We need a progressive stamping die set for customers who press small brackets from coil, and we expect to build about 12 sets a year. Each one makes a U-bracket in 1 mm mild steel. It's 58 mm wide over the legs, 38 long and 23 high, with a 2 mm inside bend radius. There's a 13 mm hole in the middle of the web and a 10 mm hole in each leg, 13 mm below the top, and the leg ends have 6 mm corners cut off. The outline may be out by 0.6 mm a side, the legs by 3 degrees. I want at least 50 brackets a minute and 80,000 strokes between regrinds, which the customer does in his own toolroom. This is a mid-priced production tool: it has to last, but don't gold-plate it.

The press is a given: 1,600 kN, 450 mm shut height, stroke set to 80. The ram has 28 mm DIN 650 T-slots, two running front to back 124 apart and one left to right on the centre line. The bolster has two 30 mm locating pins, 216 apart and 243 in front of the ram's centre, and clamps at front and rear. The feeder pushes from right to left. It takes coil up to 150 wide, and its line can be set 250 to 320 above the bolster. Our slit coil can run 0.6 over its nominal width.

Keep it within 700 mm left to right and 720 front to back, lifting points included, and under 700 kg, because that's what the crane takes. It gets lifted with slings. Brackets and scrap must come out in separate places, and one person should be able to start a new coil without measuring anything. The press has its own guard. It's an oily shop, so expect dirt.

**Design reasoning**

**What the bracket and the press settle**

The closed height is 450 mm and the stroke 80. The flat blank is 100 x 38 mm. At 300 MPa shear strength, the holes, slots and leg ends give about 390 mm of cut: 390 x 1 x 300 = 117 kN. Parting cuts two lines of 20 mm, 12 kN; allowing just under 6 kN for each of four bending punches, forming takes 35 kN. With springs the press sees about 174 kN, 11% of its rating, so the punches need no staggering.

**Getting a bracket out of the strip**

1. *Blank across the strip.* With 12 mm between blanks the pitch is 50 mm and the strip 110 wide. Laid lengthwise, the pitch would be 112 mm. The 5.5 pitches from piercing to parting would take 616 mm, and with the same 153 mm of entry and exit the tooling would be 769 mm long, over the 700 limit. Across the strip those 5.5 pitches take 275 mm.

2. *One carrier, 20 mm wide, down the middle.* Edge carriers would hold the leg ends that have to bend. The stations pierce three holes, cut two slots, trim the leg ends, bend to 45 degrees, bend to 90 and part.

3. *Cuts that cross.* The slots are 13 mm wide and the later cuts 12, so no edge is cut twice on one line. The price is a 0.5 mm step on the bracket's edge, inside the 0.6 allowed.

4. *Bend down over an anvil.* In a closed cavity the 23 mm legs would have to be lifted out at each feed. Astride a 56 mm anvil they slide along it, and the strip rises only 4.5 mm.

**Holding the strip true**

5. *Pilots.* Three 12.9 mm pilots use the web hole. They clear the raised strip once the ram is 37.5 mm above bottom, which leaves 187 degrees of crank for feeding: 0.52 s at 60 strokes a minute.

6. *Sprung strippers.* Twelve die springs (44.8 N/mm, 127 free, 121 fitted) press the cutting stripper and four the forming stripper. Closed, each is compressed 31 mm, 24% of its length: 12 x 31 x 44.8 = 16.7 kN, 14% of the cutting force, and 5.6 kN. The strip channel is 0.97 mm deep, so strip of the full 1 mm is clamped. Coil under 0.97 mm, which rolling tolerances allow, is not: the channel must be made shallower, to suit the thinnest coil.

7. *Two sets of guides.* Four ball guides with 25 mm posts align the halves. Plain bushes would be simpler, but their play would come out of a cutting clearance of only 0.075 mm a side; preloaded balls have none. With the press open, 20 mm of each ball cage is still in its bush. One post is set in by 10 mm, so the halves go together one way only. Six 16 mm inner pins align the strippers with the die.

8. *Starting a coil.* Stock guides and grooved lifters form a 110.8 mm way, for strip up to 110.6. A hand-pressed pin stops the new end at the first gap.

**Edges that can be reground**

9. *Inserts, not one solid die.* Grinding a solid die would lower its face against the anvil. Five D2 inserts are knocked out, ground and shimmed back, and the bend radii stay untouched. Clearance is 7.5% of strip thickness; punches enter by 1 mm.

10. *Side thrust.* Each trim punch cuts mostly on one side, so a heel enters the die 4 mm ahead of its edge. Heel blocks back the 90 degree punches.

**Filling 450 mm, and letting things fall**

11. *The stack.* Clamping plate 40, parallels 120, lower shoe 60, die 60, stripper space 55, punch plate 30, backing 20, upper shoe 65: 450 mm. Four pairs of stops set it. The raised strip runs 284.5 above the bolster.

12. *Three parallels.* Slugs fall into the two 143 mm lanes between them. A 45 degree ramp in the middle one sheds the trim slugs. Taking the lower shoe as a beam over 188 mm, with 100 mm of its width lost to openings, 134 kN of cutting and spring force at mid-span gives 134,000 x 188 / 4 / (376 x 60² / 6) = 28 MPa. Mild steel S235 is enough for shoes and plate.

13. *Bracket exit.* Past the bend the anvil narrows to 50 mm, inside the 52 mm flat of the web, and slopes at 35 degrees. The parted bracket tips and slides through the shoe, outside the left parallel.

14. *Lifting.* The tool weighs 618 kg, or 6.06 kN. The upper shoe and its lugs overhang the lower lugs by 32 mm and would push slings on these outwards, so that one could slip over a lug's head and drop the tool. The upper lugs therefore carry it all. If two of the four do, with 30% added, each takes 3.94 kN. With the sling at the far end of the 30 mm neck, 3,940 x 32 / 2,651 mm³ = 48 MPa in the neck, and 3,940 x 34 / 4,949 mm³ = 27 MPa where the outer screw hole weakens the body. The lug tips about the shoe's edge, with its two M8 screws 10 and 32 mm away, so the inner one takes 3,940 x 34 x 32 / (32² + 10²) = 3.8 kN, or 104 MPa.

15. *Ties.* Two 30 x 10 mm bars hang the lower half, 358 kg, from the upper one. In work they lie on the ends of the lower shoe, each on two M10 screws. For lifting they stand upright at opposite corners, screwed to both shoes. The holes line up when the tool rests on its strippers, whose springs' preload of 16 x 6 x 44.8 = 4.3 kN bears the upper half's 2.5 kN. One tie alone, with 30% added, would take 4.6 kN: 4,600 / 190 mm² = 24 MPa in the bar, and 4,600 / 58 mm² = 79 MPa of shear in a screw. The lower lugs lift only the lower half by itself. Two of them then take 2.3 kN each, and the outer screw 2,300 x 110 x 59 / (59² + 37²) = 3.1 kN, or 84 MPa.

The upper shoe also has four stepped openings and a few holes that this tooling doesn't use.

**Making twelve a year**

No piece repays a mould or special tooling, so what we make is cut from stock or coiled from wire.

- Shoes and clamping plate: flame-cut, stress-relieved, milled, ground. They need stock on every face and round inside corners.
- Parallels: sawn, milled and ground as a set to one height.
- Die block and strippers in O1, anvil in D2: milled, hardened, ground, wire-eroded. They need start holes and through windows.
- Punch plates, C45: milled, bored, ground, wire-eroded, with flat seats for the heads. Backings, O1: milled, hardened, ground.
- Shedders, the sprung bronze sleeves that push the strip off the last two pilots, and the C45 start plunger: turned.
- Inserts and shaped punches, D2: hardened to about 60 HRC, then ground or wire-eroded; threads are made first.
- Heel blocks and stock guides, O1: milled, hardened, ground.
- Round punches, pilots, pins, lifters: turned, hardened, ground, with a run-out at the shoulder.
- Stops and lugs, C45: turned, the lugs' bodies then milled flat, and painted, striking faces bare.
- Ties, S235: sawn from flat bar, drilled and painted red.
- Light springs: coiled from stock wire.
- Bought: ball guide sets, die springs, stripper bolts, bronze bushes, screws, pull dowels.

**Putting it together**

1. Screw the parallels to the clamping plate and dowel the outer two, then fix the lower shoe to them in the same way.
2. Lay on the backing, heel blocks and lifter springs. Press inserts and bushes in, put lifters in from below, then set down die block and anvil, and dowel and screw all the blocks.
3. Fit the start plunger, its pin and the stock guides.
4. Mount the posts in their holders, the lower stops, lugs and ties, then the cage springs, cages and washers.
5. Load both punch plates, cover them with their backings and screw them lightly to the upper shoe.
6. Add die springs, shedders and strippers; draw these up with their bolts. Mount the bush holders lightly, with the upper stops and lugs.
7. Lower the upper half. The posts centre the bush holders and the inner pins the punch plates; only then tighten, ream and dowel.

**Check against the brief**

- Shut height 450, stroke 80: met.
- T-slots, pins, clamps: met; six 28 mm slots, two notches, 32 mm ledges front and rear.
- Feed line 284.5, strip 110 wide: met.
- Size 670 x 640 over the ties' screws and the lugs: met.
- Mass 618 kg: met.
- Outline within 0.6: to be tested. The steps take 0.5 by design, which leaves 0.1 for the play of pilots and punches.
- Bracket sizes and holes: to be tested on first strip.
- Legs within 3 degrees: to be tested. I expect 1 to 2 degrees of springback, and nothing overbends them.
- 50 a minute: laid out for 60; to be tested.
- 80,000 strokes between regrinds: to be tested; I estimate 100,000.
- Brackets apart from scrap: met. A tray of 100 x 450 x 100 mm holds only about 90 brackets, under two minutes' output, so production needs a conveyor at the open left end, and the slug lanes need emptying at front or rear. The model has no conveyor or trays yet.
- New coil without measuring: met, but the pin must never be pressed on running strip.
- Sling lifting: not met yet. The upper lugs and the ties are strong enough (at most 104 MPa, where even S235 yields at 235), but the slings bend over the upper shoe's edge. Before release their path, with edge guards, must be tested; until then nobody should lift the complete tool. The model doesn't have these guards.
- Regrinding by the customer: met. Inserts knock out once their block is lifted, shaped punches unscrew, the parting punch once its stripper is off, and round ones come out with their punch plate off. Round punches can't be shimmed down, so their 1 mm of entry limits how far they can be ground.
- Oil and dirt: to be tested. The guides aren't sealed; vents drain the bores under inner pins and lifters.
- Mid-priced: not costed yet; the price of a set, at twelve a year, has to be worked out before release.

Weak spots:

- The stops only set height. Full press force on them would be 1,600 kN / (4 x 439 mm²) = 911 MPa, so the ram is inched down until they just touch. A slip would crush them, so I must ask the buyer whether his press has an overload trip that can be set below the 536 kN at which C45 stops yield (1,756 mm² x 305 MPa).
- The heel blocks back only 5 mm of the 45 degree punches' 40 mm length; those punches rely on their own stiffness. That is enough: 6 kN sideways at the tip bends one by 6,000 x 71³ / (3 x 210,000 x 40,557) = 0.08 mm, and the 90 degree punch finishes the leg.
- Nothing keeps the press from running with the ties still upright, and the ram would tear them off. They are red, and the setter must lay them down first. That isn't enough: the lower shoe needs a switch at each tie's resting place, which keeps the press from starting unless the tie lies there. The model has none yet.
- There is no misfeed sensor, so a wrong feed can break pilots and punches. One would sit in the tool and stop the press. The brief asks for none, but the risk stays open: the buyer has still to say whether he wants one, and whether his press can take its signal.

design.py (build123d, millimetres) builds the pieces and their assembly, and ends with product, the parts list, where each made piece names the folder of its shop programs. Its other words: bodies: what moves as one, the first standing still; joins: how the copies of a body hold; joints: a tree, each at 0 in the pose drawn; stops: copies that meet at the end of a range; followers: pushed along until they touch; springs: their two ends; order: each copy with the way it comes from, and how far; show: about six seconds of the product at work; part_of: the larger machine; yearly: how many are made in a year; spec: the ratings, loads, sizes and flows of such a product; tolerances: datums, sizes and fits that matter, by piece. Part 1 of 2:

FILE: design.py
"""Four-pillar progressive die: pierces, notches, trims, bends and parts a U-bracket from strip fed toward -x."""
from math import radians, tan

from build123d import *


def pairs(*spots):
    """Each spot, and its twin across the strip's centre line."""
    return [(x, side * y) for x, y in spots for side in (-1, 1)]


def corners(x, y):
    return pairs((-x, y), (x, y))


def around(centres, spots):
    return [(cx + x, cy + y) for cx, cy in centres for x, y in spots]


def rect(x0, x1, y0, y1):
    return [(x0, y0), (x1, y0), (x1, y1), (x0, y1)]


def twin(points):
    return [(x, -y) for x, y in reversed(points)]


def both_sides(points):
    return [points, twin(points)]


def boxed(points, margin):
    """The rectangle that clears an outline by a margin."""
    xs, ys = zip(*points)
    return rect(min(xs) - margin, max(xs) + margin, min(ys) - margin, max(ys) + margin)


# Threads: pitch, tap drill, clearance hole, counterbore, head, key
PITCH_OF = {6: 1, 8: 1.25, 10: 1.5, 12: 1.75}
CORE = {6: 5, 8: 6.8, 10: 8.5, 12: 10.2}
CLEAR = {6: 6.6, 8: 9, 10: 11}
CBORE = {6: 11, 8: 15, 10: 18}
HEAD = {6: 10, 8: 13, 10: 16, 16: 24}
KEY = {6: 5, 8: 6, 10: 8, 16: 8}
THREAD = 22  # depth of tapped holes
FIT, PRESS = 0.03, 0.015  # play of sliding fits; interference of pins, pilots and inserts
PULL_THREAD, DOWEL_OVER = {6: 4, 8: 5, 10: 6}, 0.01  # an ISO 8735 dowel: the thread in its end, and the middle of its m6 band
RELIEF, RELIEF_R = 0.3, 1  # run-outs at ground shoulders

# Die set
LENGTH, WIDTH, LOWER_W = 630, 540, 476
BASE_T, PARALLEL_H, LOWER_T, DAYLIGHT, UPPER_T = 40, 120, 60, 190, 65
CORNER, EDGE = 4, 2  # chamfers of the three large plates
VEE_X, VEE_MOUTH, VEE_DEPTH, VEE_R = 108, 58, 62, 10  # notches for the bolster's locating pins
SLOT_W, SLOT_MOUTH, SLOT_X, SIDE_SLOT, END_SLOT = 28, 9, 62, 65, 51  # U-slots for M24 T-bolts
EYE_X, EYE_DEPTH = 170, 30  # M12 holes for DIN 580 eyebolts, to handle a bare shoe
PARALLEL_W, PARALLEL_X = 45, 188
CHUTE_W, CHUTE_DEPTH = 40, 5  # groove in the outer parallels, which lets the parting slug by
RAMP_X, RAMP_W = 10, 144  # a 45 degree ramp in the middle parallel sheds the trim slugs to the left
PARALLEL_SCREW, PARALLEL_DOWEL, BASE_DOWEL = 100, 60, 180
MIDDLE_SCREW = 189
PARALLEL_SCREWS = corners(PARALLEL_X, PARALLEL_SCREW) + pairs((0, MIDDLE_SCREW))
PARALLEL_DOWELS, BASE_DOWELS = corners(PARALLEL_X, PARALLEL_DOWEL), corners(PARALLEL_X, BASE_DOWEL)
SINK = 15  # counterbores of the M10 screws
TRAVEL = 25  # from resting on the stripper springs to closed
OPENING = 55  # the ram's rise above that: the pilots are clear for half a turn of the crank
Z_PARALLEL = BASE_T + PARALLEL_H
Z_LOWER = Z_PARALLEL + LOWER_T
Z_UPPER = Z_LOWER + DAYLIGHT
Z_TOP = Z_UPPER + UPPER_T

# Ball guides, bought as matched sets; the front left post is set in, so that the halves go together one way only
POST_X, POST_Y, POST_OFFSET = 222, 190, 10
POSTS = [(POST_OFFSET - POST_X, -POST_Y)] + corners(POST_X, POST_Y)[1:]
POST_D, POST_L, POST_BORE = 25, 190, 40
FLANGE_L, FLANGE_W, FLANGE_T, FLANGE_R = 85, 66, 20, 4
HOLDER_SCREWS, HOLDER_DOWELS = corners(32.5, 18.5), [(-32.5, 0), (32.5, 0)]
POST_COLLAR, POST_HOLDER_H, RIB_W, RIB_REACH, RIB_H, RIB_R = 44, 38, 8, 30, 30, 4.5
BUSH_COLLAR, BUSH_HOLDER_H = 54, 45
BALL, PRELOAD, CAGE_L = 3, 0.015, 60
BUSH_D, BUSH_L, BUSH_BORE = 42, 75, POST_D + 2 * BALL - PRELOAD
WASHER_D, WASHER_T = 29, 4
CAGE_SPRING = dict(wire=1.8, outer=30, active_coils=7, free_length=108, fitted_length=POST_L - POST_HOLDER_H - CAGE_L - OPENING / 2)
Z_CAGE = Z_LOWER + POST_HOLDER_H + CAGE_SPRING["fitted_length"]

# Stops and lugs
STOPS = corners(145, POST_Y)[:3] + [(158, POST_Y)]
LOWER_STOP_D, LOWER_STOP_H, UPPER_STOP_D = 35, 55, 30
UPPER_STOP_H = DAYLIGHT - TRAVEL - LOWER_STOP_H
LOWER_STOP_GRIP, UPPER_STOP_GRIP = 42, 62  # metal under the screws' heads
LUG_T, NECK_D, NECK_L, LUG_HEAD_L, NECK_R = 32, 30, 32, 18, 2
LOWER_LUG = dict(x=288, head=48, edge=1, body=78, screws=(19, 41))
UPPER_LUG = dict(x=282, head=50, edge=3, body=45, screws=(12, 34))
LOWER_LUG_SCREWS = [p for s in LOWER_LUG["screws"] for p in corners(LOWER_LUG["x"], LOWER_W / 2 - s)]
UPPER_LUG_SCREWS = [p for s in UPPER_LUG["screws"] for p in corners(UPPER_LUG["x"], WIDTH / 2 - s)]

# Ties lie on the lower shoe's ends in work; for lifting they stand upright, screwed to both shoes
TIE_W, TIE_T, TIE_Z, TIE_PITCH = 30, 10, 30, LOWER_T + DAYLIGHT
TIE_SPOTS = corners(LENGTH / 2, TIE_PITCH / 2)
TIE_TOPS = [(-LENGTH / 2, TIE_PITCH / 2), (LENGTH / 2, -TIE_PITCH / 2)]

# Strip layout
STRIP_T, STRIP_W, PITCH, GAP, CARRIER, BLANK = 1, 110, 50, 12, 20, 100
X_PIERCE = 115
X_NOTCH, X_TRIM, X_PREBEND, X_BEND, X_PART = (X_PIERCE - n * PITCH for n in (1.5, 2.5, 4, 5, 5.5))
CENTRE_D, LEG_D, LEG_Y = 13, 10, 40  # the bracket's holes; the centre one takes the pilots
CUT_GAP, ENTRY, LAND, PUNCH_R = 0.06, 1, 6, 1  # die opening over size a side, punch entry, die land
ANVIL_W, BEND_R, BEND_DEPTH, BENDER_L, HEEL_Y = 56, 2, 16, 40, 52
CENTRE_HOLE, LEG_HOLES = [(X_PIERCE, 0)], pairs((X_PIERCE, LEG_Y))
PIERCED, PILOT_HOLE = [(CENTRE_D, CENTRE_HOLE), (LEG_D, LEG_HOLES)], CENTRE_D + 2 * CUT_GAP
NOTCH_W, NOTCH_END, OVERLAP = GAP + 1, 36, 2  # a closed slot, wider than the later cuts, so that they cross its edges
NOTCH = rect(X_NOTCH - NOTCH_W / 2, X_NOTCH + NOTCH_W / 2, CARRIER / 2, NOTCH_END)
# The trim cuts a whole leg end at one hit; its slug is one piece, whose stem sticks between two walls of the die
LEG_CORNER, TRIM_END, TRIM_BACK, TRIM_HEEL_W, TRIM_HEEL_H = 6, -40, 64, 6, 4
TRIM = around([(X_TRIM, 0)], [
    (TRIM_END, BLANK / 2), (-GAP / 2 - LEG_CORNER, BLANK / 2), (-GAP / 2, BLANK / 2 - LEG_CORNER), (-GAP / 2, NOTCH_END - OVERLAP),
    (GAP / 2, NOTCH_END - OVERLAP), (GAP / 2, BLANK / 2 - LEG_CORNER), (GAP / 2 + LEG_CORNER + OVERLAP, BLANK / 2 + OVERLAP),
    (GAP / 2 + LEG_CORNER + OVERLAP, TRIM_BACK), (TRIM_END, TRIM_BACK)])
TRIM_WAY = [(x, min(y, TRIM_BACK - CUT_GAP)) for x, y in TRIM]  # the punch's heel enters first, and slides on the back wall
PARTING = rect(X_PART - GAP / 2, X_PART + GAP / 2, -CARRIER / 2 - OVERLAP, CARRIER / 2 + OVERLAP)
PARTING_WAY = [(x, y + PUNCH_R * y / abs(y)) for x, y in PARTING]
PARTING_SCREW = [(-188, 0)]
PARTING_HEAD = boxed(PARTING + around(PARTING_SCREW, [(-10, 0)]), 0)
CUTS = both_sides(NOTCH) + both_sides(TRIM)
BENDER_Y = ANVIL_W / 2 + STRIP_T
BENDER = rect(-BENDER_L / 2, BENDER_L / 2, BENDER_Y, HEEL_Y)
BENDERS = [s for x in (X_PREBEND, X_BEND) for s in both_sides(around([(x, 0)], BENDER))]
DIE_RELIEF, BACKING_RELIEF, SHOE_RELIEF, SHOE_R = 1, 2, 3, 2.5  # the slug ways follow each cut, so much wider a side
SLUG_HOLE, VENT = 16, 9  # vents let air and oil out from under inner guide pins and lifters

# Tool sections
CUT_X, FORM_X, CUT_W, FORM_W = (-62, 214), (-206, -65), 290, 276
PLATE_CORNER, PLATE_EDGE = 3, 1
DIE_BACKING_T, DIE_T, STRIPPER_T = 18, 42, 50
PUNCH_PLATE_T, PUNCH_BACKING_T, STRIPPER_END = 30, 20, 162
CHANNEL_W, CHANNEL_DEPTH = STRIP_W + 4, STRIP_T - 0.03
FACE_H = DIE_BACKING_T + DIE_T
Z_FACE = Z_LOWER + FACE_H
Z_HEADS = Z_UPPER - PUNCH_BACKING_T
PUNCH_L = Z_HEADS - Z_FACE - TRAVEL + ENTRY
BENDER_H = Z_HEADS - Z_FACE - TRAVEL + BEND_DEPTH
PILOT_L, PILOT_NOSE, PILOT_D = Z_HEADS - Z_FACE + 7, 5, CENTRE_D - 0.1
PIN_D, PIN_L, HEAD_T, HEAD_RIM = 16, Z_HEADS - Z_FACE + 12, 5, 3  # inner guide pins; heads of pins and punches
INNER_BUSH_D, INNER_BUSH_L = 22, 40
CENTRE_SHANK, LEG_SHANK = ([((d - FIT) / 2, PUNCH_L)] for d in (CENTRE_D, LEG_D))  # (radius, depth), from head to tip
PILOT_SHANK = [((CENTRE_D + PRESS) / 2, PUNCH_PLATE_T), (PILOT_D / 2, PUNCH_PLATE_T),
               (PILOT_D / 2, PILOT_L - PILOT_NOSE), ((PILOT_D - PILOT_NOSE) / 2, PILOT_L)]
PIN_SHANK = [((PIN_D + PRESS) / 2, PUNCH_PLATE_T), ((PIN_D - FIT) / 2, PUNCH_PLATE_T), ((PIN_D - FIT) / 2, PIN_L - 3), (PIN_D / 2 - 1, PIN_L)]
NOSE_R, BENDER_PLAY, STEP_R = 4, 0.3, 2  # the pad's windows clear the bending punches; roots of steps
BEND_SECTION = rect(BENDER_Y + FIT / 2, 2 * HEEL_Y, -BENDER_H, BENDER_H)  # its rounded corner wipes the leg down
PREBEND_NOSE = [(BENDER_Y - 1, -BENDER_H - 1), (BENDER_Y + BEND_DEPTH + 1, -BENDER_H - 1), (BENDER_Y - 1, BEND_DEPTH + 1 - BENDER_H)]
PARTING_STEP = rect(FORM_X[0], X_PART - (GAP - FIT) / 2, -PUNCH_L - 5, -PUNCH_PLATE_T)
DIE_SCREWS = pairs((-42, 92), (58, 125), (194, 125))
DIE_DOWELS, DIE_EYES = [(25, -125), (168, 105)], [(42, -105), (110, 105)]  # M10 threads jack and lift the block
CUT = dict(screws=pairs((-47, 81), (73, 109), (197, 87)), dowels=pairs((-27, 86), (174, 87)),
           bolts=pairs((32, 109)) + [(113, -109), (102, 109)],
           slots=[], pins=pairs((-42, 125), (142, 125)), pilots=[(X_PIERCE - n * PITCH, 0) for n in (1, 3)])
CUT["pockets"] = CUT["bolts"] + pairs((-8, 114), (26, 70), (66, 76), (138, 78))
PAD_BOLT, PAD_BOLT_PITCH = (-136, 78), 36  # two springs of the pad share one slot
FORM = dict(screws=pairs((-188, 122), (-84, 122)), dowels=pairs((-163, 122), (-109, 122)),
            bolts=pairs(*around([PAD_BOLT], [(-PAD_BOLT_PITCH / 2, 0), (PAD_BOLT_PITCH / 2, 0)])),
            pockets=[], slots=pairs(PAD_BOLT), pins=pairs((X_BEND, 113)), pilots=[(X_BEND, 0)])
NOTCH_SCREWS, TRIM_SCREWS = [(X_NOTCH, 24)], [(-29, 56), (-3, 56)]
BENDER_SCREWS = [(-14, 37.5), (14, 37.5)]
CUT["punch_screws"] = pairs(*NOTCH_SCREWS, *TRIM_SCREWS)
FORM["punch_screws"] = pairs(*around([(X_PREBEND, 0), (X_BEND, 0)], BENDER_SCREWS)) + PARTING_SCREW
PLATE_SCREWS, PLATE_DOWELS, BOLTS, PUNCH_SCREWS, PINS, PILOTS = (
    CUT[key] + FORM[key] for key in ("screws", "dowels", "bolts", "punch_screws", "pins", "pilots"))
SPRINGS = CUT["pockets"] + FORM["bolts"]
PLATE_SINK, PUNCH_SINK, PUNCH_THREAD = 40, 37, 16  # depths
BOLT_D, BOLT_L, BOLT_HEAD_T, BOLT_THREAD, BOLT_CBORE = 16, 130, 11, 18, 27  # shoulder screw
SPRING_D, SPRING_L, SPRING_HOLE, STRIPPER_POCKET = 32, 121, 33, 30  # ISO 10243 die spring as fitted
Z_SEAT = Z_FACE + STRIPPER_T - STRIPPER_POCKET
BOLT_SINK, SHOE_POCKET = Z_TOP - Z_SEAT - BOLT_L, Z_SEAT + SPRING_L - Z_UPPER

# Sprung sleeves push the strip off the two last pilots; guide lifters hold it down beside the first
SHEDDERS, SHEDDER_D, SHEDDER_L, SHEDDER_HEAD, SHEDDER_HOLE, SHED = PILOTS[1:], 19, 24, 23, 24, 5
SHEDDER_BORE, SHEDDER_PLAY, FOOT_T = CENTRE_D + 0.2, 0.1, 4
Z_SHEDDER = Z_FACE + STRIP_T + SHEDDER_L
SHEDDER_SINK = STRIPPER_T - STRIP_T - SHEDDER_L + FOOT_T + SHED
SHEDDER_SPRING = dict(wire=1.3, outer=19, active_coils=12, free_length=88, fitted_length=Z_HEADS - PUNCH_PLATE_T - Z_SHEDDER)
for tools in (CUT, FORM):  # size and places of the bores that hold the headed tools, and of those that guide them in the stripper
    tools["shedders"] = [p for p in tools["pilots"] if p in SHEDDERS]
    tools["pressed"] = [(PIN_D, tools["pins"]), (CENTRE_D, tools["pilots"])]
    tools["guides"] = [(INNER_BUSH_D, tools["pins"]), (SHEDDER_D, tools["shedders"])]
CUT["guides"] += [*PIERCED, (CENTRE_D, PILOTS[:1])]

# Every cutting edge is in an insert, which is pressed in, and is knocked out to be ground and shimmed
INSERT_WALL, INSERT_CORNER = 6, 1.5
PIERCING_SPAN = rect(X_PIERCE - CENTRE_D / 2, X_PIERCE + CENTRE_D / 2, -LEG_Y - LEG_D / 2, LEG_Y + LEG_D / 2)
INSERTS = {name: dict(frame=boxed(span, INSERT_WALL), height=height, shapes=shapes, rounds=rounds) for name, span, height, shapes, rounds in (
    ("Piercing", PIERCING_SPAN, DIE_T, [], PIERCED), ("Notching", NOTCH + twin(NOTCH), DIE_T, both_sides(NOTCH), []),
    ("Front trim", twin(TRIM), DIE_T, [twin(TRIM_WAY)], []), ("Rear trim", TRIM, DIE_T, [TRIM_WAY], []),
    ("Parting", PARTING_WAY, FACE_H, [PARTING_WAY], []))}
*DIE_SEATS, ANVIL_SEAT = (size["frame"] for size in INSERTS.values())

# Openings in the upper shoe that this tooling does not use
STAMP_SEATS, STAMP_L, STAMP_W, STAMP_WAY, STAMP_STEP, STAMP_R = pairs((151, 42)) + [(151, 0), (92, -42)], 31, 22, 15, 6, 5
SPARE_SCREW, SPARE_DOWEL, SPARE_SMALL = [(118, 41)], [(99, 41)], [(124, 204), (83, 166)]

# Anvil and heel blocks; past the bend the anvil is narrower than the flat of the bracket's web, which slides down its slope
ANVIL_X, SLOPE_X, SLOPE, SLOPE_W, FLANK_R = (-214, -64), -174, 35, 50, 11
ANVIL_FLANK = rect(ANVIL_X[0] - 2 * FLANK_R, X_PART + GAP / 2 + 1, SLOPE_W / 2, ANVIL_W)
ANVIL_SCREWS, ANVIL_DOWELS, ANVIL_SINK = [(-79, 0), (-199, 0)], [(-89, 18), (-183, -14)], 35
DROP, DROP_R = rect(-280, ANVIL_X[0], -40, 40), 8.5  # window for finished brackets
HEEL_L, HEEL_PIN = 70, [(0, FORM["pins"][1][1])]
HEEL_SCREWS, HEEL_DOWELS = [(-20, 75), (20, 131)], [(20, 75), (-20, 131)]
BLOCK_SCREWS, BLOCK_DOWELS = ([(X_BEND + s * x, s * y) for s in (-1, 1) for x, y in spots] for spots in (HEEL_SCREWS, HEEL_DOWELS))
TOOL_DOWELS = DIE_DOWELS + ANVIL_DOWELS + BLOCK_DOWELS  # of the hardened blocks; jig-ground in block and shoe alike

# Stock guides and lifters
GUIDE_Y = STRIP_W / 2 + 0.4  # slit coil may be 0.6 over its width
GUIDE_X, GUIDE_L, GUIDE_W, GUIDE_T, LIP, LIP_T, LEAD_IN = 190, 48, 32, 11, 4, 4.5, 3
GUIDE_SCREWS, GUIDE_DOWELS = ([(-14, y), (14, y)] for y in (78, 65))
DIE_GUIDE_SCREWS, DIE_GUIDE_DOWELS = (pairs(*around([(GUIDE_X, 0)], s)) for s in (GUIDE_SCREWS, GUIDE_DOWELS))
LIFTER_D, LIFTER_NECK, GROOVE, GROOVE_LEAD, LIFTER_HEAD_T, LIFT = 16, 8, 2.5, 1.5, 5, 5
LIFTER_DIP, FOOT_RIM, FOOT_ROOM = 0.5, 3, 4  # the groove's floor sinks under the die face; foot and its bore over size
LIFTERS = pairs(*[(x, GUIDE_Y + LIFTER_NECK / 2) for x in (30, 148)])
LIFTER_SPRING = dict(wire=1.5, outer=16, active_coils=5, free_length=38, fitted_length=25)
LIFTER_BODY = FACE_H - LIFTER_SPRING["fitted_length"] - LIFTER_DIP
LIFTER_SINK = LIFTER_SPRING["fitted_length"] + FOOT_T + LIFT - DIE_BACKING_T
LIFTER_POCKET = GROOVE + LIFTER_HEAD_T - LIFTER_DIP
# Strip lifters carry the strip's middle; a new strip rides up their cones, the first of which leads it into the grooves
STRIP_LIFTERS = [(GUIDE_X, 0)] + around(SHEDDERS, [(27, 0)])
STRIP_LIFTER_D, STRIP_LIFT, CONE_H, SPIGOT_D = 25, LIFT - LIFTER_DIP, 5, 12
STRIP_LIFTER_L, STRIP_LIFTER_SINK = LIFTER_BODY + LIFTER_DIP, LIFTER_SINK - LIFTER_DIP
DRAIN = rect(GUIDE_X, CUT_X[1] + 5, -4, 4)  # the first one stands over a parallel, and drains sideways

# Start pin: a finger holds it in the way of a new strip, whose end then lies in the first gap
START_D, START_Y, START_STROKE, START_H, START_L = 6, 61, 10, 8, 24
START_X = X_PIERCE - (PITCH + GAP) / 2 + 1 - START_D / 2
PLUNGER_D, PLUNGER_PLAY, PLUNGER_DEPTH, PLUNGER_TIP, BUTTON_D, BUTTON_T = 12, 0.2, 12, 9, 20, 6
START_SPRING = dict(wire=1, outer=15, active_coils=5, free_length=35, fitted_length=25)
PLUNGER_HOLE = CUT_W / 2 - START_Y + PLUNGER_TIP + START_STROKE + 2
PLUNGER_L = CUT_W / 2 - START_Y + PLUNGER_TIP + START_SPRING["fitted_length"]
START_SLOT, START_SLOT_DEPTH, Z_PLUNGER = (START_X, START_Y - START_STROKE / 2), 8, Z_FACE - PLUNGER_DEPTH

ON_FLOOR = (Align.CENTER, Align.CENTER, Align.MIN)


def outline(points, radius=0, grow=0):
    """A polygon, grown or shrunk all round, with rounded corners."""
    with BuildSketch() as sketch:
        Polygon(*points, align=None)
        if grow:
            offset(amount=grow, kind=Kind.INTERSECTION)
        if radius:
            fillet(sketch.vertices(), radius + grow)
    return sketch.sketch


def plan(span, width, corner=PLATE_CORNER):
    """A plate's outline, with chamfered corners."""
    with BuildSketch() as sketch:
        Polygon(*rect(*span, -width / 2, width / 2), align=None)
        chamfer(sketch.vertices(), corner)
    return sketch.sketch


def slab(sketch, thickness, edge=PLATE_EDGE):
    """A plate with both rims chamfered."""
    with BuildPart() as part:
        extrude(sketch, thickness, dir=(0, 0, 1))
        rims = part.edges().group_by(Axis.Z)
        chamfer(rims[0] + rims[-1], edge)
    return part.part


def holes(spots, d, z, depth):
    """Upright holes from level z: upward, or downward if the depth is negative."""
    with Locations(*[(x, y, z + depth / 2) for x, y in spots]):
        Cylinder(d / 2, abs(depth), mode=Mode.SUBTRACT)


def tapped(spots, m, z, depth):
    """Blind threads, drilled three pitches deeper."""
    holes(spots, m, z, depth)
    holes(spots, CORE[m], z, depth + 3 * PITCH_OF[m] * depth / abs(depth))


def sunk(spots, m, top, depth):
    """Through holes for socket screws, counterbored from above."""
    holes(spots, CLEAR[m], 0, top)
    holes(spots, CBORE[m], top, -depth)


def windows(shapes, height, radius=PUNCH_R, grow=0, z=0):
    for points in shapes:
        extrude(Pos(Z=z) * outline(points, radius, grow), height, dir=(0, 0, 1), mode=Mode.SUBTRACT)


def slot(spot, length, width, turn=0):
    with BuildSketch() as sketch:
        with Locations(spot):
            SlotOverall(length, width, rotation=turn)
    return sketch.sketch


def spring_slot(spot):
    return slot(spot, PAD_BOLT_PITCH + SPRING_HOLE, SPRING_HOLE)


def spring_ways(section, z, depth):
    for spot in section["pockets"]:
        holes([spot], SPRING_HOLE, z, depth)
    for spot in section["slots"]:
        extrude(Pos(Z=z) * spring_slot(spot), depth, mode=Mode.SUBTRACT)


def eye_holes(width, thickness):
    for x, y in corners(EYE_X, width / 2):
        with Locations(Plane((x, y, thickness / 2), z_dir=(0, y, 0))):
            CounterSinkHole(6, 7.5, EYE_DEPTH, 90)
            Hole(CORE[12] / 2, EYE_DEPTH + 3 * PITCH_OF[12])


def tie_holes(spots):
    """M10 threads in the ends of a shoe."""
    for x, y in spots:
        with Locations(Plane((x, y, TIE_Z), z_dir=(x, 0, 0))):
            Hole(5, THREAD)
            Hole(CORE[10] / 2, THREAD + 3 * PITCH_OF[10])


def turned(profile, relief=None):
    """A solid of revolution about z, from (radius, z) points; relief: the radius and level of a grinding run-out."""
    with BuildPart() as part:
        with BuildSketch(Plane.XZ):
            Polygon(*profile, align=None)
            if relief:
                with Locations((relief[0] - RELIEF + RELIEF_R, relief[1])):
                    Circle(RELIEF_R, mode=Mode.SUBTRACT)
                    Rectangle(RELIEF_R, 2 * RELIEF_R, align=(Align.MIN, Align.CENTER), mode=Mode.SUBTRACT)
        revolve(axis=Axis.Z)
    return part.part


def vee(x):
    """A locating notch, drawn on past the plate's edge."""
    return [(x - VEE_MOUTH, -WIDTH / 2 - VEE_DEPTH), (x + VEE_MOUTH, -WIDTH / 2 - VEE_DEPTH), (x, VEE_DEPTH - WIDTH / 2)]


def make_clamping_plate():
    with BuildPart() as part:
        add(slab(plan((-LENGTH / 2, LENGTH / 2), WIDTH, CORNER), BASE_T, EDGE))
        windows([vee(-VEE_X), vee(VEE_X)], BASE_T, VEE_R)
        holes(PARALLEL_SCREWS, CLEAR[10], 0, BASE_T)
        holes(PARALLEL_SCREWS, CBORE[10], 0, SINK)
        holes(BASE_DOWELS, 10, 0, BASE_T)
    return part.part


def parallel(screw, dowels=(None, None)):
    with BuildPart() as part:
        Box(PARALLEL_W, LOWER_W, PARALLEL_H, align=ON_FLOOR)
        for z, way, dowel in zip((0, PARALLEL_H), (1, -1), dowels):
            tapped(pairs((0, screw)), 10, z, way * THREAD)
            if dowel:
                holes(pairs((0, dowel)), 10, z, way * THREAD)
    return part.part


def make_parallel():
    with BuildPart() as part:
        add(parallel(PARALLEL_SCREW, (BASE_DOWEL, PARALLEL_DOWEL)))
        windows([rect(PARALLEL_W / 2 - CHUTE_DEPTH, PARALLEL_W, -CHUTE_W / 2, CHUTE_W / 2)], PARALLEL_H, 0)
    return part.part


def make_middle_parallel():
    side = -PARALLEL_W / 2
    with BuildPart() as part:
        add(parallel(MIDDLE_SCREW))
        with BuildSketch(Plane.XZ):
            Polygon((side, PARALLEL_H - RAMP_X + side), (RAMP_X, PARALLEL_H), (side, PARALLEL_H), align=None)
        extrude(amount=RAMP_W / 2, both=True, mode=Mode.SUBTRACT)
    return part.part


def make_lower_shoe():
    with BuildPart() as part:
        add(slab(plan((-LENGTH / 2, LENGTH / 2), LOWER_W, CORNER), LOWER_T, EDGE))
        sunk(PARALLEL_SCREWS, 10, LOWER_T, SINK)
        tapped(DIE_SCREWS + ANVIL_SCREWS + BLOCK_SCREWS, 10, LOWER_T, -THREAD)
        tapped(around(POSTS, HOLDER_SCREWS) + STOPS + LOWER_LUG_SCREWS, 8, LOWER_T, -THREAD)
        tapped(DIE_GUIDE_SCREWS, 6, LOWER_T, -PUNCH_THREAD)
        holes(PARALLEL_DOWELS + TOOL_DOWELS, 10, 0, LOWER_T)
        holes(around(POSTS, HOLDER_DOWELS), 6, LOWER_T, -THREAD)
        holes(around(POSTS, HOLDER_DOWELS), 7, 0, LOWER_T - THREAD)
        holes(CENTRE_HOLE + LEG_HOLES + PILOTS, SLUG_HOLE + 2, 0, LOWER_T)
        holes(PINS + LIFTERS + STRIP_LIFTERS[1:], VENT, 0, LOWER_T)
        windows(CUTS + [PARTING_WAY], LOWER_T, SHOE_R, SHOE_RELIEF)
        windows([DROP], LOWER_T, DROP_R)
        eye_holes(LOWER_W, LOWER_T)
        tie_holes(TIE_SPOTS)
    return part.part


def u_slots():
    """Each U-slot: the middle of its mouth, the way that it runs in, and its depth to the centre of its end."""
    sides = [((x, y), (0, -y / abs(y)), SIDE_SLOT) for x, y in corners(SLOT_X, WIDTH / 2)]
    return sides + [((s * LENGTH / 2, 0), (-s, 0), END_SLOT) for s in (-1, 1)]


def stamp_seat(x, y, length):
    return rect(x - STAMP_L / 2, x - STAMP_L / 2 + length, y - STAMP_W / 2, y + STAMP_W / 2)


def make_upper_shoe():
    with BuildSketch() as shape:
        add(plan((-LENGTH / 2, LENGTH / 2), WIDTH, CORNER))
        for mouth, way, depth in u_slots():
            with Locations(Location(Plane(mouth, x_dir=way))):
                SlotCenterToCenter(2 * depth, SLOT_W, mode=Mode.SUBTRACT)
                RegularPolygon(SLOT_W / 2 + SLOT_MOUTH, 4, mode=Mode.SUBTRACT)
    from_below = around(POSTS, HOLDER_SCREWS) + STOPS + UPPER_LUG_SCREWS
    with BuildPart() as part:
        add(slab(shape.sketch, UPPER_T, EDGE))
        holes(POSTS, POST_BORE, 0, UPPER_T)
        holes(from_below, CORE[8], 0, UPPER_T)
        holes(from_below, 8, 0, THREAD)
        holes(around(POSTS, HOLDER_DOWELS), 6, 0, THREAD)
        holes(around(POSTS, HOLDER_DOWELS), 7, THREAD, UPPER_T - THREAD)
        sunk(PLATE_SCREWS, 8, UPPER_T, PLATE_SINK)
        sunk(PUNCH_SCREWS + SPARE_SCREW, 6, UPPER_T, PUNCH_SINK)
        holes(PLATE_DOWELS + SPARE_DOWEL, 8, 0, UPPER_T)
        holes(BOLTS, BOLT_D + 1, 0, UPPER_T)
        holes(BOLTS, BOLT_CBORE, UPPER_T, -BOLT_SINK)
        holes(SPRINGS, SPRING_HOLE, 0, SHOE_POCKET)
        windows([stamp_seat(*p, STAMP_WAY) for p in STAMP_SEATS], UPPER_T, STAMP_R)
        windows([stamp_seat(*p, STAMP_L) for p in STAMP_SEATS], STAMP_STEP, STAMP_R, z=UPPER_T - STAMP_STEP)
        holes(SPARE_SMALL, CORE[6], UPPER_T, -THREAD)
        with Locations((*PARTING_SCREW[0], UPPER_T)):
            CounterSinkHole(CBORE[6] / 2, CBORE[6] / 2 + EDGE, PUNCH_SINK, 90)
        eye_holes(WIDTH, UPPER_T)
        tie_holes(TIE_TOPS)
    return part.part


def holder(collar, height, bore):
    with BuildPart() as part:
        with BuildSketch():
            RectangleRounded(FLANGE_L, FLANGE_W, FLANGE_R)
        extrude(amount=FLANGE_T)
        Cylinder(collar / 2, height, align=ON_FLOOR)
        rims = part.edges().filter_by(Plane.XY).group_by(Axis.Z)
        chamfer(rims[-1] + [e for e in rims[1] if not e.is_closed], PLATE_EDGE)
        holes([(0, 0)], bore, 0, height)
        holes(HOLDER_SCREWS, CLEAR[8], 0, FLANGE_T)
        holes(HOLDER_DOWELS, 6, 0, FLANGE_T)
    return part.part


def ribbed_collar():
    with BuildSketch() as sketch:
        Circle(POST_COLLAR / 2)
        SlotOverall(2 * RIB_REACH, RIB_W, rotation=90)
        fillet([v for v in sketch.vertices() if abs(Vector(v).length - POST_COLLAR / 2) < 0.01 and abs(v.Y) > RIB_W], RIB_R)
    return sketch.sketch


def make_post_holder():
    with BuildPart() as part:
        add(holder(POST_COLLAR, POST_HOLDER_H, POST_D))
        extrude(Pos(Z=FLANGE_T) * ribbed_collar(), RIB_H - FLANGE_T)
        holes([(0, 0)], POST_D, 0, POST_HOLDER_H)
    return part.part


def make_bush_holder():
    return holder(BUSH_COLLAR, BUSH_HOLDER_H, BUSH_D)


def rod(d, length, edge=1):
    with BuildPart() as part:
        Cylinder(d / 2, length, align=ON_FLOOR)
        chamfer(part.edges().filter_by(GeomType.CIRCLE), edge)
    return part.part


def make_guide_post():
    with BuildPart() as part:
        add(rod(POST_D, POST_L))
        tapped([(0, 0)], 8, POST_L, -THREAD)
    return part.part


def bush(outer, inner, length, edge):
    """A sleeve with a lead-in at each rim."""
    with BuildPart() as part:
        add(sleeve(outer, inner, length))
        chamfer(part.edges().filter_by(GeomType.CIRCLE), edge)
    return part.part


def make_cage_washer():
    with BuildPart() as part:
        add(rod(WASHER_D, WASHER_T, 0.5))
        holes([(0, 0)], CLEAR[8], 0, WASHER_T)
    return part.part


def make_ball_cage():
    centre = (POST_D + BUSH_BORE) / 4
    with BuildPart() as part:
        add(sleeve(2 * centre + BALL - 0.6, 2 * centre - BALL + 0.6, CAGE_L))
        for row in range(6):
            with Locations((0, 0, (row + 0.5) * CAGE_L / 6)), PolarLocations(centre, 8, start_angle=row * 15):
                Sphere(BALL / 2)
    return part.part


def sleeve(outer, inner, length):
    with BuildPart() as part:
        Cylinder(outer / 2, length, align=ON_FLOOR)
        holes([(0, 0)], inner, 0, length)
    return part.part


def coil(spring):
    return sleeve(spring["outer"], spring["outer"] - 2 * spring["wire"], spring["fitted_length"])


def make_cage_spring():
    return coil(CAGE_SPRING)


def make_lifter_spring():
    return coil(LIFTER_SPRING)


def make_shedder_spring():
    return coil(SHEDDER_SPRING)


def make_start_spring():
    return coil(START_SPRING)


def stop(d, height, grip):
    with BuildPart() as part:
        add(rod(d, height))
        sunk([(0, 0)], 8, height, height - grip)
    return part.part


def make_lower_stop():
    return stop(LOWER_STOP_D, LOWER_STOP_H, LOWER_STOP_GRIP)


def make_upper_stop():
    return stop(UPPER_STOP_D, UPPER_STOP_H, UPPER_STOP_GRIP)


def lug(size, square):
    """Along z, head up; the shoulder at z = 0 is flush with the shoe's edge."""
    r, neck, end, edge = size["head"] / 2, NECK_D / 2, NECK_L + LUG_HEAD_L, size["edge"]
    with BuildPart() as part:
        with BuildSketch(Plane.XZ) as section:
            Polygon((0, -size["body"]), (r, -size["body"]), (r, 0), (neck, 0), (neck, NECK_L), (r - 1, NECK_L), (r, NECK_L + 1),
                    (r, end - edge), (r - edge, end), (0, end), align=None)
            fillet([v for v in section.vertices() if abs(v.X - neck) < 0.01], NECK_R)
        revolve(axis=Axis.Z)
        with BuildSketch(Plane.XY.offset(NECK_R)):
            Rectangle(3 * r, 3 * r)
            Rectangle(LUG_T if square else 3 * r, LUG_T, mode=Mode.SUBTRACT)
        extrude(amount=-size["body"] - NECK_R, mode=Mode.SUBTRACT)
        with Locations(*[Location((0, 0, -s), (90, 0, 0)) for s in size["screws"]]):
            Hole(CLEAR[8] / 2)
    return part.part


def make_lower_lug():
    return lug(LOWER_LUG, square=True)


def make_upper_lug():
    return lug(UPPER_LUG, square=False)


def make_lifting_tie():
    with BuildPart() as part:
        add(slab(plan((-TIE_W / 2, TIE_W / 2), TIE_PITCH + TIE_W), TIE_T))
        holes(pairs((0, TIE_PITCH / 2)), CLEAR[10], 0, TIE_T)
    return part.part


def make_die_backing():
    with BuildPart() as part:
        add(slab(plan(CUT_X, CUT_W), DIE_BACKING_T))
        holes(DIE_SCREWS + DIE_DOWELS, CLEAR[10], 0, DIE_BACKING_T)
        holes(CENTRE_HOLE + LEG_HOLES + CUT["pilots"], SLUG_HOLE + 1, 0, DIE_BACKING_T)
        holes(LIFTERS + STRIP_LIFTERS[:2], LIFTER_SPRING["outer"] + 2, 0, DIE_BACKING_T)
        holes(CUT["pins"], VENT, 0, DIE_BACKING_T)
        holes(DIE_GUIDE_SCREWS, CLEAR[6], 0, DIE_BACKING_T)
        windows(CUTS, DIE_BACKING_T, grow=BACKING_RELIEF)
        windows([DRAIN], DIE_BACKING_T)
    return part.part


def lifter_bores(spots, d, height, sink):
    """The lifter's foot stops on the shoulder."""
    holes(spots, d, 0, height)
    holes(spots, d + FOOT_ROOM, 0, sink)


def start_slot():
    return slot(START_SLOT, START_D + START_STROKE, START_D + PLUNGER_PLAY, 90)


def make_die_block():
    with BuildPart() as part:
        add(slab(plan(CUT_X, CUT_W), DIE_T))
        sunk(DIE_SCREWS, 10, DIE_T, SINK)
        holes(DIE_DOWELS + DIE_EYES, 10, 0, DIE_T)
        holes(CUT["pins"], INNER_BUSH_D, 0, DIE_T)
        holes(CUT["pilots"], PILOT_HOLE, 0, DIE_T)
        windows(DIE_SEATS, DIE_T)
        lifter_bores(LIFTERS, LIFTER_D, DIE_T, LIFTER_SINK)
        lifter_bores(STRIP_LIFTERS[:2], STRIP_LIFTER_D, DIE_T, STRIP_LIFTER_SINK)
        holes(DIE_GUIDE_SCREWS, CLEAR[6], 0, DIE_T)
        holes(DIE_GUIDE_DOWELS, 6, 0, DIE_T)
        holes(DIE_GUIDE_DOWELS, 7, 0, DIE_T - THREAD)
        extrude(Pos(Z=DIE_T) * start_slot(), -START_SLOT_DEPTH, mode=Mode.SUBTRACT)
        with Locations(Plane((START_X, CUT_W / 2, DIE_T - PLUNGER_DEPTH), z_dir=(0, 1, 0))):
            Hole((PLUNGER_D + PLUNGER_PLAY) / 2, PLUNGER_HOLE)
    return part.part


def insert_plan(frame, stock=0):
    with BuildSketch() as sketch:
        add(outline(boxed(frame, PRESS / 2 + stock)))
        chamfer(sketch.vertices(), INSERT_CORNER + 2 * stock)
    return sketch.sketch


def insert(frame, height, shapes, rounds):
    with BuildPart() as part:
        extrude(insert_plan(frame), height)
        chamfer(part.edges().group_by(Axis.Z)[0], PLATE_EDGE / 2)  # leads it into its seat
        for grow, depth in ((CUT_GAP, height), (DIE_RELIEF, height - LAND)):
            windows(shapes, depth, grow=grow)
            for d, spots in rounds:
                holes(spots, d + 2 * grow, 0, depth)
    return part.part


def make_piercing_insert():
    return insert(**INSERTS["Piercing"])


def make_notching_insert():
    return insert(**INSERTS["Notching"])


def make_front_trim_insert():
    return insert(**INSERTS["Front trim"])


def make_rear_trim_insert():
    return insert(**INSERTS["Rear trim"])


def make_parting_insert():
    return insert(**INSERTS["Parting"])


def slope_height(x):
    return FACE_H - (SLOPE_X - x) * tan(radians(SLOPE))


def make_anvil():
    with BuildPart() as part:
        extrude(outline(rect(*ANVIL_X, -ANVIL_W / 2, ANVIL_W / 2)), FACE_H)
        fillet(part.edges().filter_by(Axis.X).group_by(Axis.Z)[-1], BEND_R)
        windows(both_sides(ANVIL_FLANK), FACE_H, FLANK_R)
        with BuildSketch(Plane.XZ):
            Polygon((ANVIL_X[0], slope_height(ANVIL_X[0])), (SLOPE_X, FACE_H), (ANVIL_X[0], FACE_H), align=None)
        extrude(amount=ANVIL_W, both=True, mode=Mode.SUBTRACT)
        sunk(ANVIL_SCREWS, 10, FACE_H, ANVIL_SINK)
        holes(ANVIL_DOWELS, 10, 0, FACE_H)
        holes(FORM["pilots"], PILOT_HOLE, 0, FACE_H)
        lifter_bores(STRIP_LIFTERS[2:], STRIP_LIFTER_D, FACE_H, DIE_BACKING_T + STRIP_LIFTER_SINK)
        windows([ANVIL_SEAT], FACE_H)
    return part.part


def heel_plan(face=HEEL_Y + FIT):
    with BuildSketch() as sketch:
        add(outline(rect(-HEEL_L / 2, HEEL_L / 2, face, CUT_W / 2)))
        chamfer(sketch.vertices().group_by(Axis.Y)[-1], PLATE_CORNER)
    return sketch.sketch


def make_heel_block():
    with BuildPart() as part:
        extrude(heel_plan(), FACE_H)
        chamfer(part.edges().group_by(Axis.Z)[-1], PLATE_EDGE)  # leads the bend punch in
        sunk(HEEL_SCREWS, 10, FACE_H, SINK)
        holes(HEEL_DOWELS, 10, 0, FACE_H)
        holes(HEEL_PIN, INNER_BUSH_D, 0, FACE_H)
    return part.part


def guide_plan():
    x, lip, back = GUIDE_L / 2, GUIDE_Y - LIP, GUIDE_Y + GUIDE_W
    flare = LIP + LEAD_IN
    return outline([(flare * 2 - x, lip), (x - flare * 2, lip), (x, lip + flare), (x, back), (-x, back), (-x, lip + flare)])


def make_stock_guide():
    with BuildPart() as part:
        extrude(guide_plan(), GUIDE_T)
        windows([rect(-GUIDE_L, GUIDE_L, 0, GUIDE_Y)], GUIDE_T - LIP_T, 0)
        holes(GUIDE_SCREWS, CLEAR[6], 0, GUIDE_T)
        holes(GUIDE_DOWELS, 6, 0, GUIDE_T)
    return part.part


def make_guide_lifter():
    foot, r, neck, lip = (LIFTER_D + FOOT_RIM) / 2, (LIFTER_D - FIT) / 2, LIFTER_NECK / 2, LIFTER_BODY + GROOVE
    top, lead = lip + LIFTER_HEAD_T, GROOVE_LEAD
    return turned([(0, 0), (foot, 0), (foot, FOOT_T), (r, FOOT_T), (r, LIFTER_BODY - lead), (r - lead, LIFTER_BODY), (neck, LIFTER_BODY),
                   (neck, lip), (r - lead, lip), (r, lip + lead), (r, top - 1), (r - 1, top), (0, top)], (r, FOOT_T + RELIEF_R))


def make_strip_lifter():
    foot, r, spigot, top = (STRIP_LIFTER_D + FOOT_RIM) / 2, (STRIP_LIFTER_D - FIT) / 2, SPIGOT_D / 2, STRIP_LIFTER_L
    return turned([(0, -FOOT_T), (spigot, -FOOT_T), (spigot, 0), (foot, 0), (foot, FOOT_T), (r, FOOT_T), (r, top - CONE_H),
                   (r - CONE_H, top), (0, top)], (r, FOOT_T + RELIEF_R))


def make_shedder():
    bore, r, head = SHEDDER_BORE / 2, (SHEDDER_D - SHEDDER_PLAY) / 2, SHEDDER_HEAD / 2
    return turned([(bore, -SHEDDER_L), (r - 0.5, -SHEDDER_L), (r, 0.5 - SHEDDER_L), (r, -FOOT_T), (head, -FOOT_T), (head, 0), (bore, 0)],
                  (r, -FOOT_T - RELIEF_R))


def make_start_plunger():
    r, button, top = PLUNGER_D / 2, BUTTON_D / 2, PLUNGER_L + BUTTON_T
    with BuildPart() as part:
        add(turned([(0, 0), (r - 1, 0), (r, 1), (r, PLUNGER_L), (button, PLUNGER_L), (button, top - 1), (button - 1, top), (0, top)]))
        with Locations(Location((0, 0, PLUNGER_TIP), (90, 0, 0))):
            Hole(START_D / 2)
    return part.part


def punch_backing(span, width, section):
    with BuildPart() as part:
        add(slab(plan(span, width), PUNCH_BACKING_T))
        holes(section["screws"] + section["dowels"], CLEAR[8], 0, PUNCH_BACKING_T)
        holes(section["punch_screws"], CLEAR[6], 0, PUNCH_BACKING_T)
        spring_ways(section, 0, PUNCH_BACKING_T)
    return part.part


def make_cutting_backing():
    return punch_backing(CUT_X, CUT_W, CUT)


def make_forming_backing():
    return punch_backing(FORM_X, FORM_W, FORM)


def punch_plate(span, width, section, shapes, punches=()):
    with BuildPart() as part:
        add(slab(plan(span, width), PUNCH_PLATE_T))
        holes(section["screws"] + section["dowels"], 8, 0, PUNCH_PLATE_T)
        spring_ways(section, 0, PUNCH_PLATE_T)
        for d, spots in (*section["pressed"], *punches):
            holes(spots, d, 0, PUNCH_PLATE_T)
            holes(spots, d + HEAD_RIM + 1, PUNCH_PLATE_T, -HEAD_T)
        windows(shapes, PUNCH_PLATE_T)
    return part.part


def bender_ways():
    """Windows for the bending punches; the first two are open to the plate's edge."""
    return [[(x + 5 * (x >= FORM_X[1]), y) for x, y in points] for points in BENDERS]


def make_cutting_punch_plate():
    return punch_plate(CUT_X, CUT_W, CUT, CUTS, PIERCED)


def make_forming_punch_plate():
    return punch_plate(FORM_X, FORM_W, FORM, [PARTING_HEAD] + bender_ways())


def stripper(span, width, section, shapes):
    with BuildPart() as part:
        add(slab(plan(span, width), STRIPPER_T))
        windows([rect(-LENGTH, LENGTH, -CHANNEL_W / 2, CHANNEL_W / 2)], CHANNEL_DEPTH, 0)
        spring_ways(section, STRIPPER_T, -STRIPPER_POCKET)
        holes(section["bolts"], 12, 0, STRIPPER_T)
        holes(section["shedders"], SHEDDER_HOLE, STRIPPER_T, -SHEDDER_SINK)
        for d, spots in section["guides"]:
            holes(spots, d, 0, STRIPPER_T)
        windows(shapes, STRIPPER_T)
    return part.part


def make_cutting_stripper():
    with BuildPart() as part:
        add(stripper((CUT_X[0], STRIPPER_END), CUT_W, CUT, CUTS))
        holes(LIFTERS, LIFTER_D + 2, 0, LIFTER_POCKET)
        holes([START_SLOT], LIFTER_D + 2, 0, START_H + 1)
    return part.part


def make_forming_stripper():
    with BuildPart() as part:
        add(stripper(FORM_X, FORM_W, FORM, [PARTING_WAY]))
        windows(bender_ways(), STRIPPER_T, grow=BENDER_PLAY)
    return part.part


def headed(d, shank):
    """A pin that hangs by its head from z = 0; the shank's (radius, depth) points run from the head to the tip."""
    head = (d + HEAD_RIM) / 2
    points = [(0, 0), (head, 0), (head, HEAD_T), (shank[0][0], HEAD_T), *shank, (0, shank[-1][1])]
    return turned([(r, -depth) for r, depth in points], (shank[0][0], -HEAD_T - RELIEF_R))


def make_centre_punch():
    return headed(CENTRE_D, CENTRE_SHANK)


def make_leg_punch():
    return headed(LEG_D, LEG_SHANK)


def make_pilot():
    return headed(CENTRE_D, PILOT_SHANK)


def make_guide_pin():
    return headed(PIN_D, PIN_SHANK)


def shaped_punch(points, screws, length=PUNCH_L):
    """A punch that hangs from z = 0 on M6 screws."""
    with BuildPart() as part:
        extrude(outline(points, PUNCH_R, -FIT / 2), length, dir=(0, 0, -1))
        tapped(screws, 6, 0, -PUNCH_THREAD)
    return part.part


def make_notching_punch():
    return shaped_punch(NOTCH, NOTCH_SCREWS)


def heel_cuts(side):
    """Sections across x that leave a trim punch its heel, with a lead-in on the back."""
    front, back, low = TRIM_BACK - TRIM_HEEL_W, TRIM_BACK - FIT / 2, -PUNCH_L - TRIM_HEEL_H
    step = rect(0, front, low - 3, -PUNCH_L)
    lead = [(back - 1, low - 2), (back + 3, low - 2), (back + 3, low + 6), (back + 1, low + 6)]
    return [[(side * y, z) for y, z in points] for points in (step, lead)]


def trim_punch(side):
    with BuildPart() as part:
        add(shaped_punch(*[points if side > 0 else twin(points) for points in (TRIM, TRIM_SCREWS)], PUNCH_L + TRIM_HEEL_H))
        for points in heel_cuts(side):
            extrude(Plane.YZ * outline(points, PUNCH_R), 2 * PITCH, both=True, mode=Mode.SUBTRACT)
    return part.part


def make_rear_trim_punch():
    return trim_punch(1)


def make_front_trim_punch():
    return trim_punch(-1)


def make_parting_punch():
    with BuildPart() as part:
        add(shaped_punch(PARTING_HEAD, PARTING_SCREW))
        extrude(Plane.XZ * outline(PARTING_STEP, STEP_R), CARRIER, both=True, mode=Mode.SUBTRACT)
    return part.part


def make_prebend_punch():
    with BuildPart() as part:
        add(shaped_punch(BENDER, BENDER_SCREWS, BENDER_H))
        extrude(Plane.YZ * outline(PREBEND_NOSE), BENDER_L, both=True, mode=Mode.SUBTRACT)
    return part.part


def make_bend_punch():
    with BuildPart() as part:
        add(shaped_punch(BENDER, BENDER_SCREWS, BENDER_H))
        extrude(Plane.YZ * outline(BEND_SECTION, NOSE_R), BENDER_L, both=True, mode=Mode.INTERSECT)
    return part.part


def make_strip():
    """The strip as a stroke leaves it."""
    root, half = ANVIL_W / 2 - BEND_R, (PITCH - NOTCH_W) / 2 - CUT_GAP
    with BuildPart() as flat:
        extrude(outline(rect(X_PART + GAP / 2, CUT_X[1] + PITCH / 2, -STRIP_W / 2, STRIP_W / 2)), STRIP_T)
        for n in range(6):
            fed = [(-n * PITCH, 0)]
            windows([around(fed, points) for points in CUTS], STRIP_T, grow=CUT_GAP)
            holes(around(fed, CENTRE_HOLE), CENTRE_D, 0, STRIP_T)
            holes(around(fed, LEG_HOLES), LEG_D, 0, STRIP_T)
    with BuildPart() as part:
        add(flat.part)
        for x, angle in ((X_PREBEND, 45), (X_BEND, 90)):
            span, allowance = (x - PITCH / 2, x + PITCH / 2), radians(angle) * (BEND_R + STRIP_T / 2)
            windows(both_sides(rect(*span, root, STRIP_W)), STRIP_T, 0)
            hinge = Axis((x, root, -BEND_R), (-1, 0, 0))
            leg = flat.part & extrude(outline(rect(*span, root + allowance, STRIP_W)), STRIP_T, mode=Mode.PRIVATE)
            edge = Plane.XZ.offset(-root) * outline(rect(x - half, x + half, 0, STRIP_T))
            for piece in (revolve(edge, hinge, angle, mode=Mode.PRIVATE), (Pos(Y=-allowance) * leg).rotate(hinge, angle)):
                add([piece, piece.mirror(Plane.XZ)])
    return part.part


def socket_head(m, height):
    with BuildPart() as part:
        Cylinder(HEAD[m] / 2, height, align=ON_FLOOR)
        chamfer(part.edges().sort_by(Axis.Z)[-1], m / 10)
        with BuildSketch(Plane.XY.offset(height)):
            RegularPolygon(KEY[m] / 2, 6, major_radius=False)
        extrude(amount=-0.55 * height, mode=Mode.SUBTRACT)
    return part.part


def screw(m, length):
    with BuildPart() as part:
        add(socket_head(m, m))
        add(turned([(0, 0), (m / 2, 0), (m / 2, 0.6 - length), (m / 2 - 0.6, -length), (0, -length)]))
    return part.part


def make_stripper_bolt():
    with BuildPart() as part:
        add(socket_head(BOLT_D, BOLT_HEAD_T))
        add(turned([(0, 0), (BOLT_D / 2, 0), (BOLT_D / 2, -BOLT_L), (6, -BOLT_L), (6, -BOLT_L - BOLT_THREAD), (0, -BOLT_L - BOLT_THREAD)]))
    return part.part


def dowel(d, length):
    """Hardened, with a thread in its upper end to draw it out by."""
    with BuildPart() as part:
        add(rod(d + DOWEL_OVER, length, d / 10))
        holes([(0, 0)], PULL_THREAD[d], length, -d)
    return part.part


def at(spots, z, piece, flip=False):
    return [Location((x, y, z), (180 * flip, 0, 0)) * piece for x, y in spots]


def opposed(x, z, piece):
    """A piece in front of the strip, and the same behind it."""
    return [Location((x, 0, z), (0, 0, turn)) * piece for turn in (180, 0)]


def from_behind(y, piece):
    return Location((START_X, y, Z_PLUNGER), (-90, 0, 0)) * piece


def lugs(size, width, z, piece):
    return [Location((x, y, z), (-90 * y / abs(y), 0, 0)) * piece for x, y in corners(size["x"], width / 2)]


def on_ends(spots, z, piece):
    """Copies that face outward from the left and right ends."""
    return [Location((x, y, z), (0, 90 * x / abs(x), 0)) * piece for x, y in spots]


if __name__ == "__main__":
    m8x20, m8x35, m8x50, m8x60 = screw(8, 20), screw(8, 35), screw(8, 50), screw(8, 60)
    m10x40, m10x60, inner_bush = screw(10, 40), screw(10, 60), bush(INNER_BUSH_D, PIN_D, INNER_BUSH_L, 0.6)
    holder_screws, holder_dowels = around(POSTS, HOLDER_SCREWS), around(POSTS, HOLDER_DOWELS)
    z_plate, z_die, z_lifter = Z_HEADS - PUNCH_PLATE_T, Z_LOWER + DIE_BACKING_T, Z_LOWER + LIFTER_SPRING["fitted_length"]
    assembly = Compound(children=[
        Location((0, 0, 0)) * make_clamping_plate(),  # Clamping plate-1
        *[Location((x, 0, BASE_T), (0, 0, turn)) * make_parallel() for x, turn in ((-PARALLEL_X, 0), (PARALLEL_X, 180))],  # Parallel
        Location((0, 0, BASE_T)) * make_middle_parallel(),  # Middle parallel-1
        *at(PARALLEL_SCREWS, SINK, m10x40, flip=True),  # Base screw

        *[*at(BASE_DOWELS, BASE_T + 20, dowel(10, 40), flip=True), *at(PARALLEL_DOWELS, Z_PARALLEL - 20, dowel(10, 40))],  # Parallel dowel
        Location((0, 0, Z_PARALLEL)) * make_lower_shoe(),  # Lower shoe-1
        *at(PARALLEL_SCREWS, Z_LOWER - SINK, m10x60),  # Shoe screw
        Location((0, 0, Z_LOWER)) * make_die_backing(),  # Die backing-1
        Location((0, 0, z_die)) * make_die_block(),  # Die block-1
        Location((0, 0, z_die)) * make_piercing_insert(),  # Piercing insert-1
        Location((0, 0, z_die)) * make_notching_insert(),  # Notching insert-1
        Location((0, 0, z_die)) * make_front_trim_insert(),  # Front trim insert-1
        Location((0, 0, z_die)) * make_rear_trim_insert(),  # Rear trim insert-1
        Location((0, 0, Z_LOWER)) * make_anvil(),  # Anvil-1
        Location((0, 0, Z_LOWER)) * make_parting_insert(),  # Parting insert-1
        *opposed(X_BEND, Z_LOWER, make_heel_block()),  # Heel block
        *at(PINS, z_die, inner_bush),  # Die bush
        *at(DIE_SCREWS + BLOCK_SCREWS, Z_FACE - SINK, m10x60),  # Die screw
        *at(ANVIL_SCREWS, Z_FACE - ANVIL_SINK, m10x40),  # Anvil screw
        *at(DIE_DOWELS, Z_LOWER - 20, dowel(10, 70)),  # Die dowel
        *at(ANVIL_DOWELS + BLOCK_DOWELS, Z_LOWER - 20, dowel(10, 50)),  # Block dowel
        *at(LIFTERS + STRIP_LIFTERS, Z_LOWER, make_lifter_spring()),  # Lifter spring
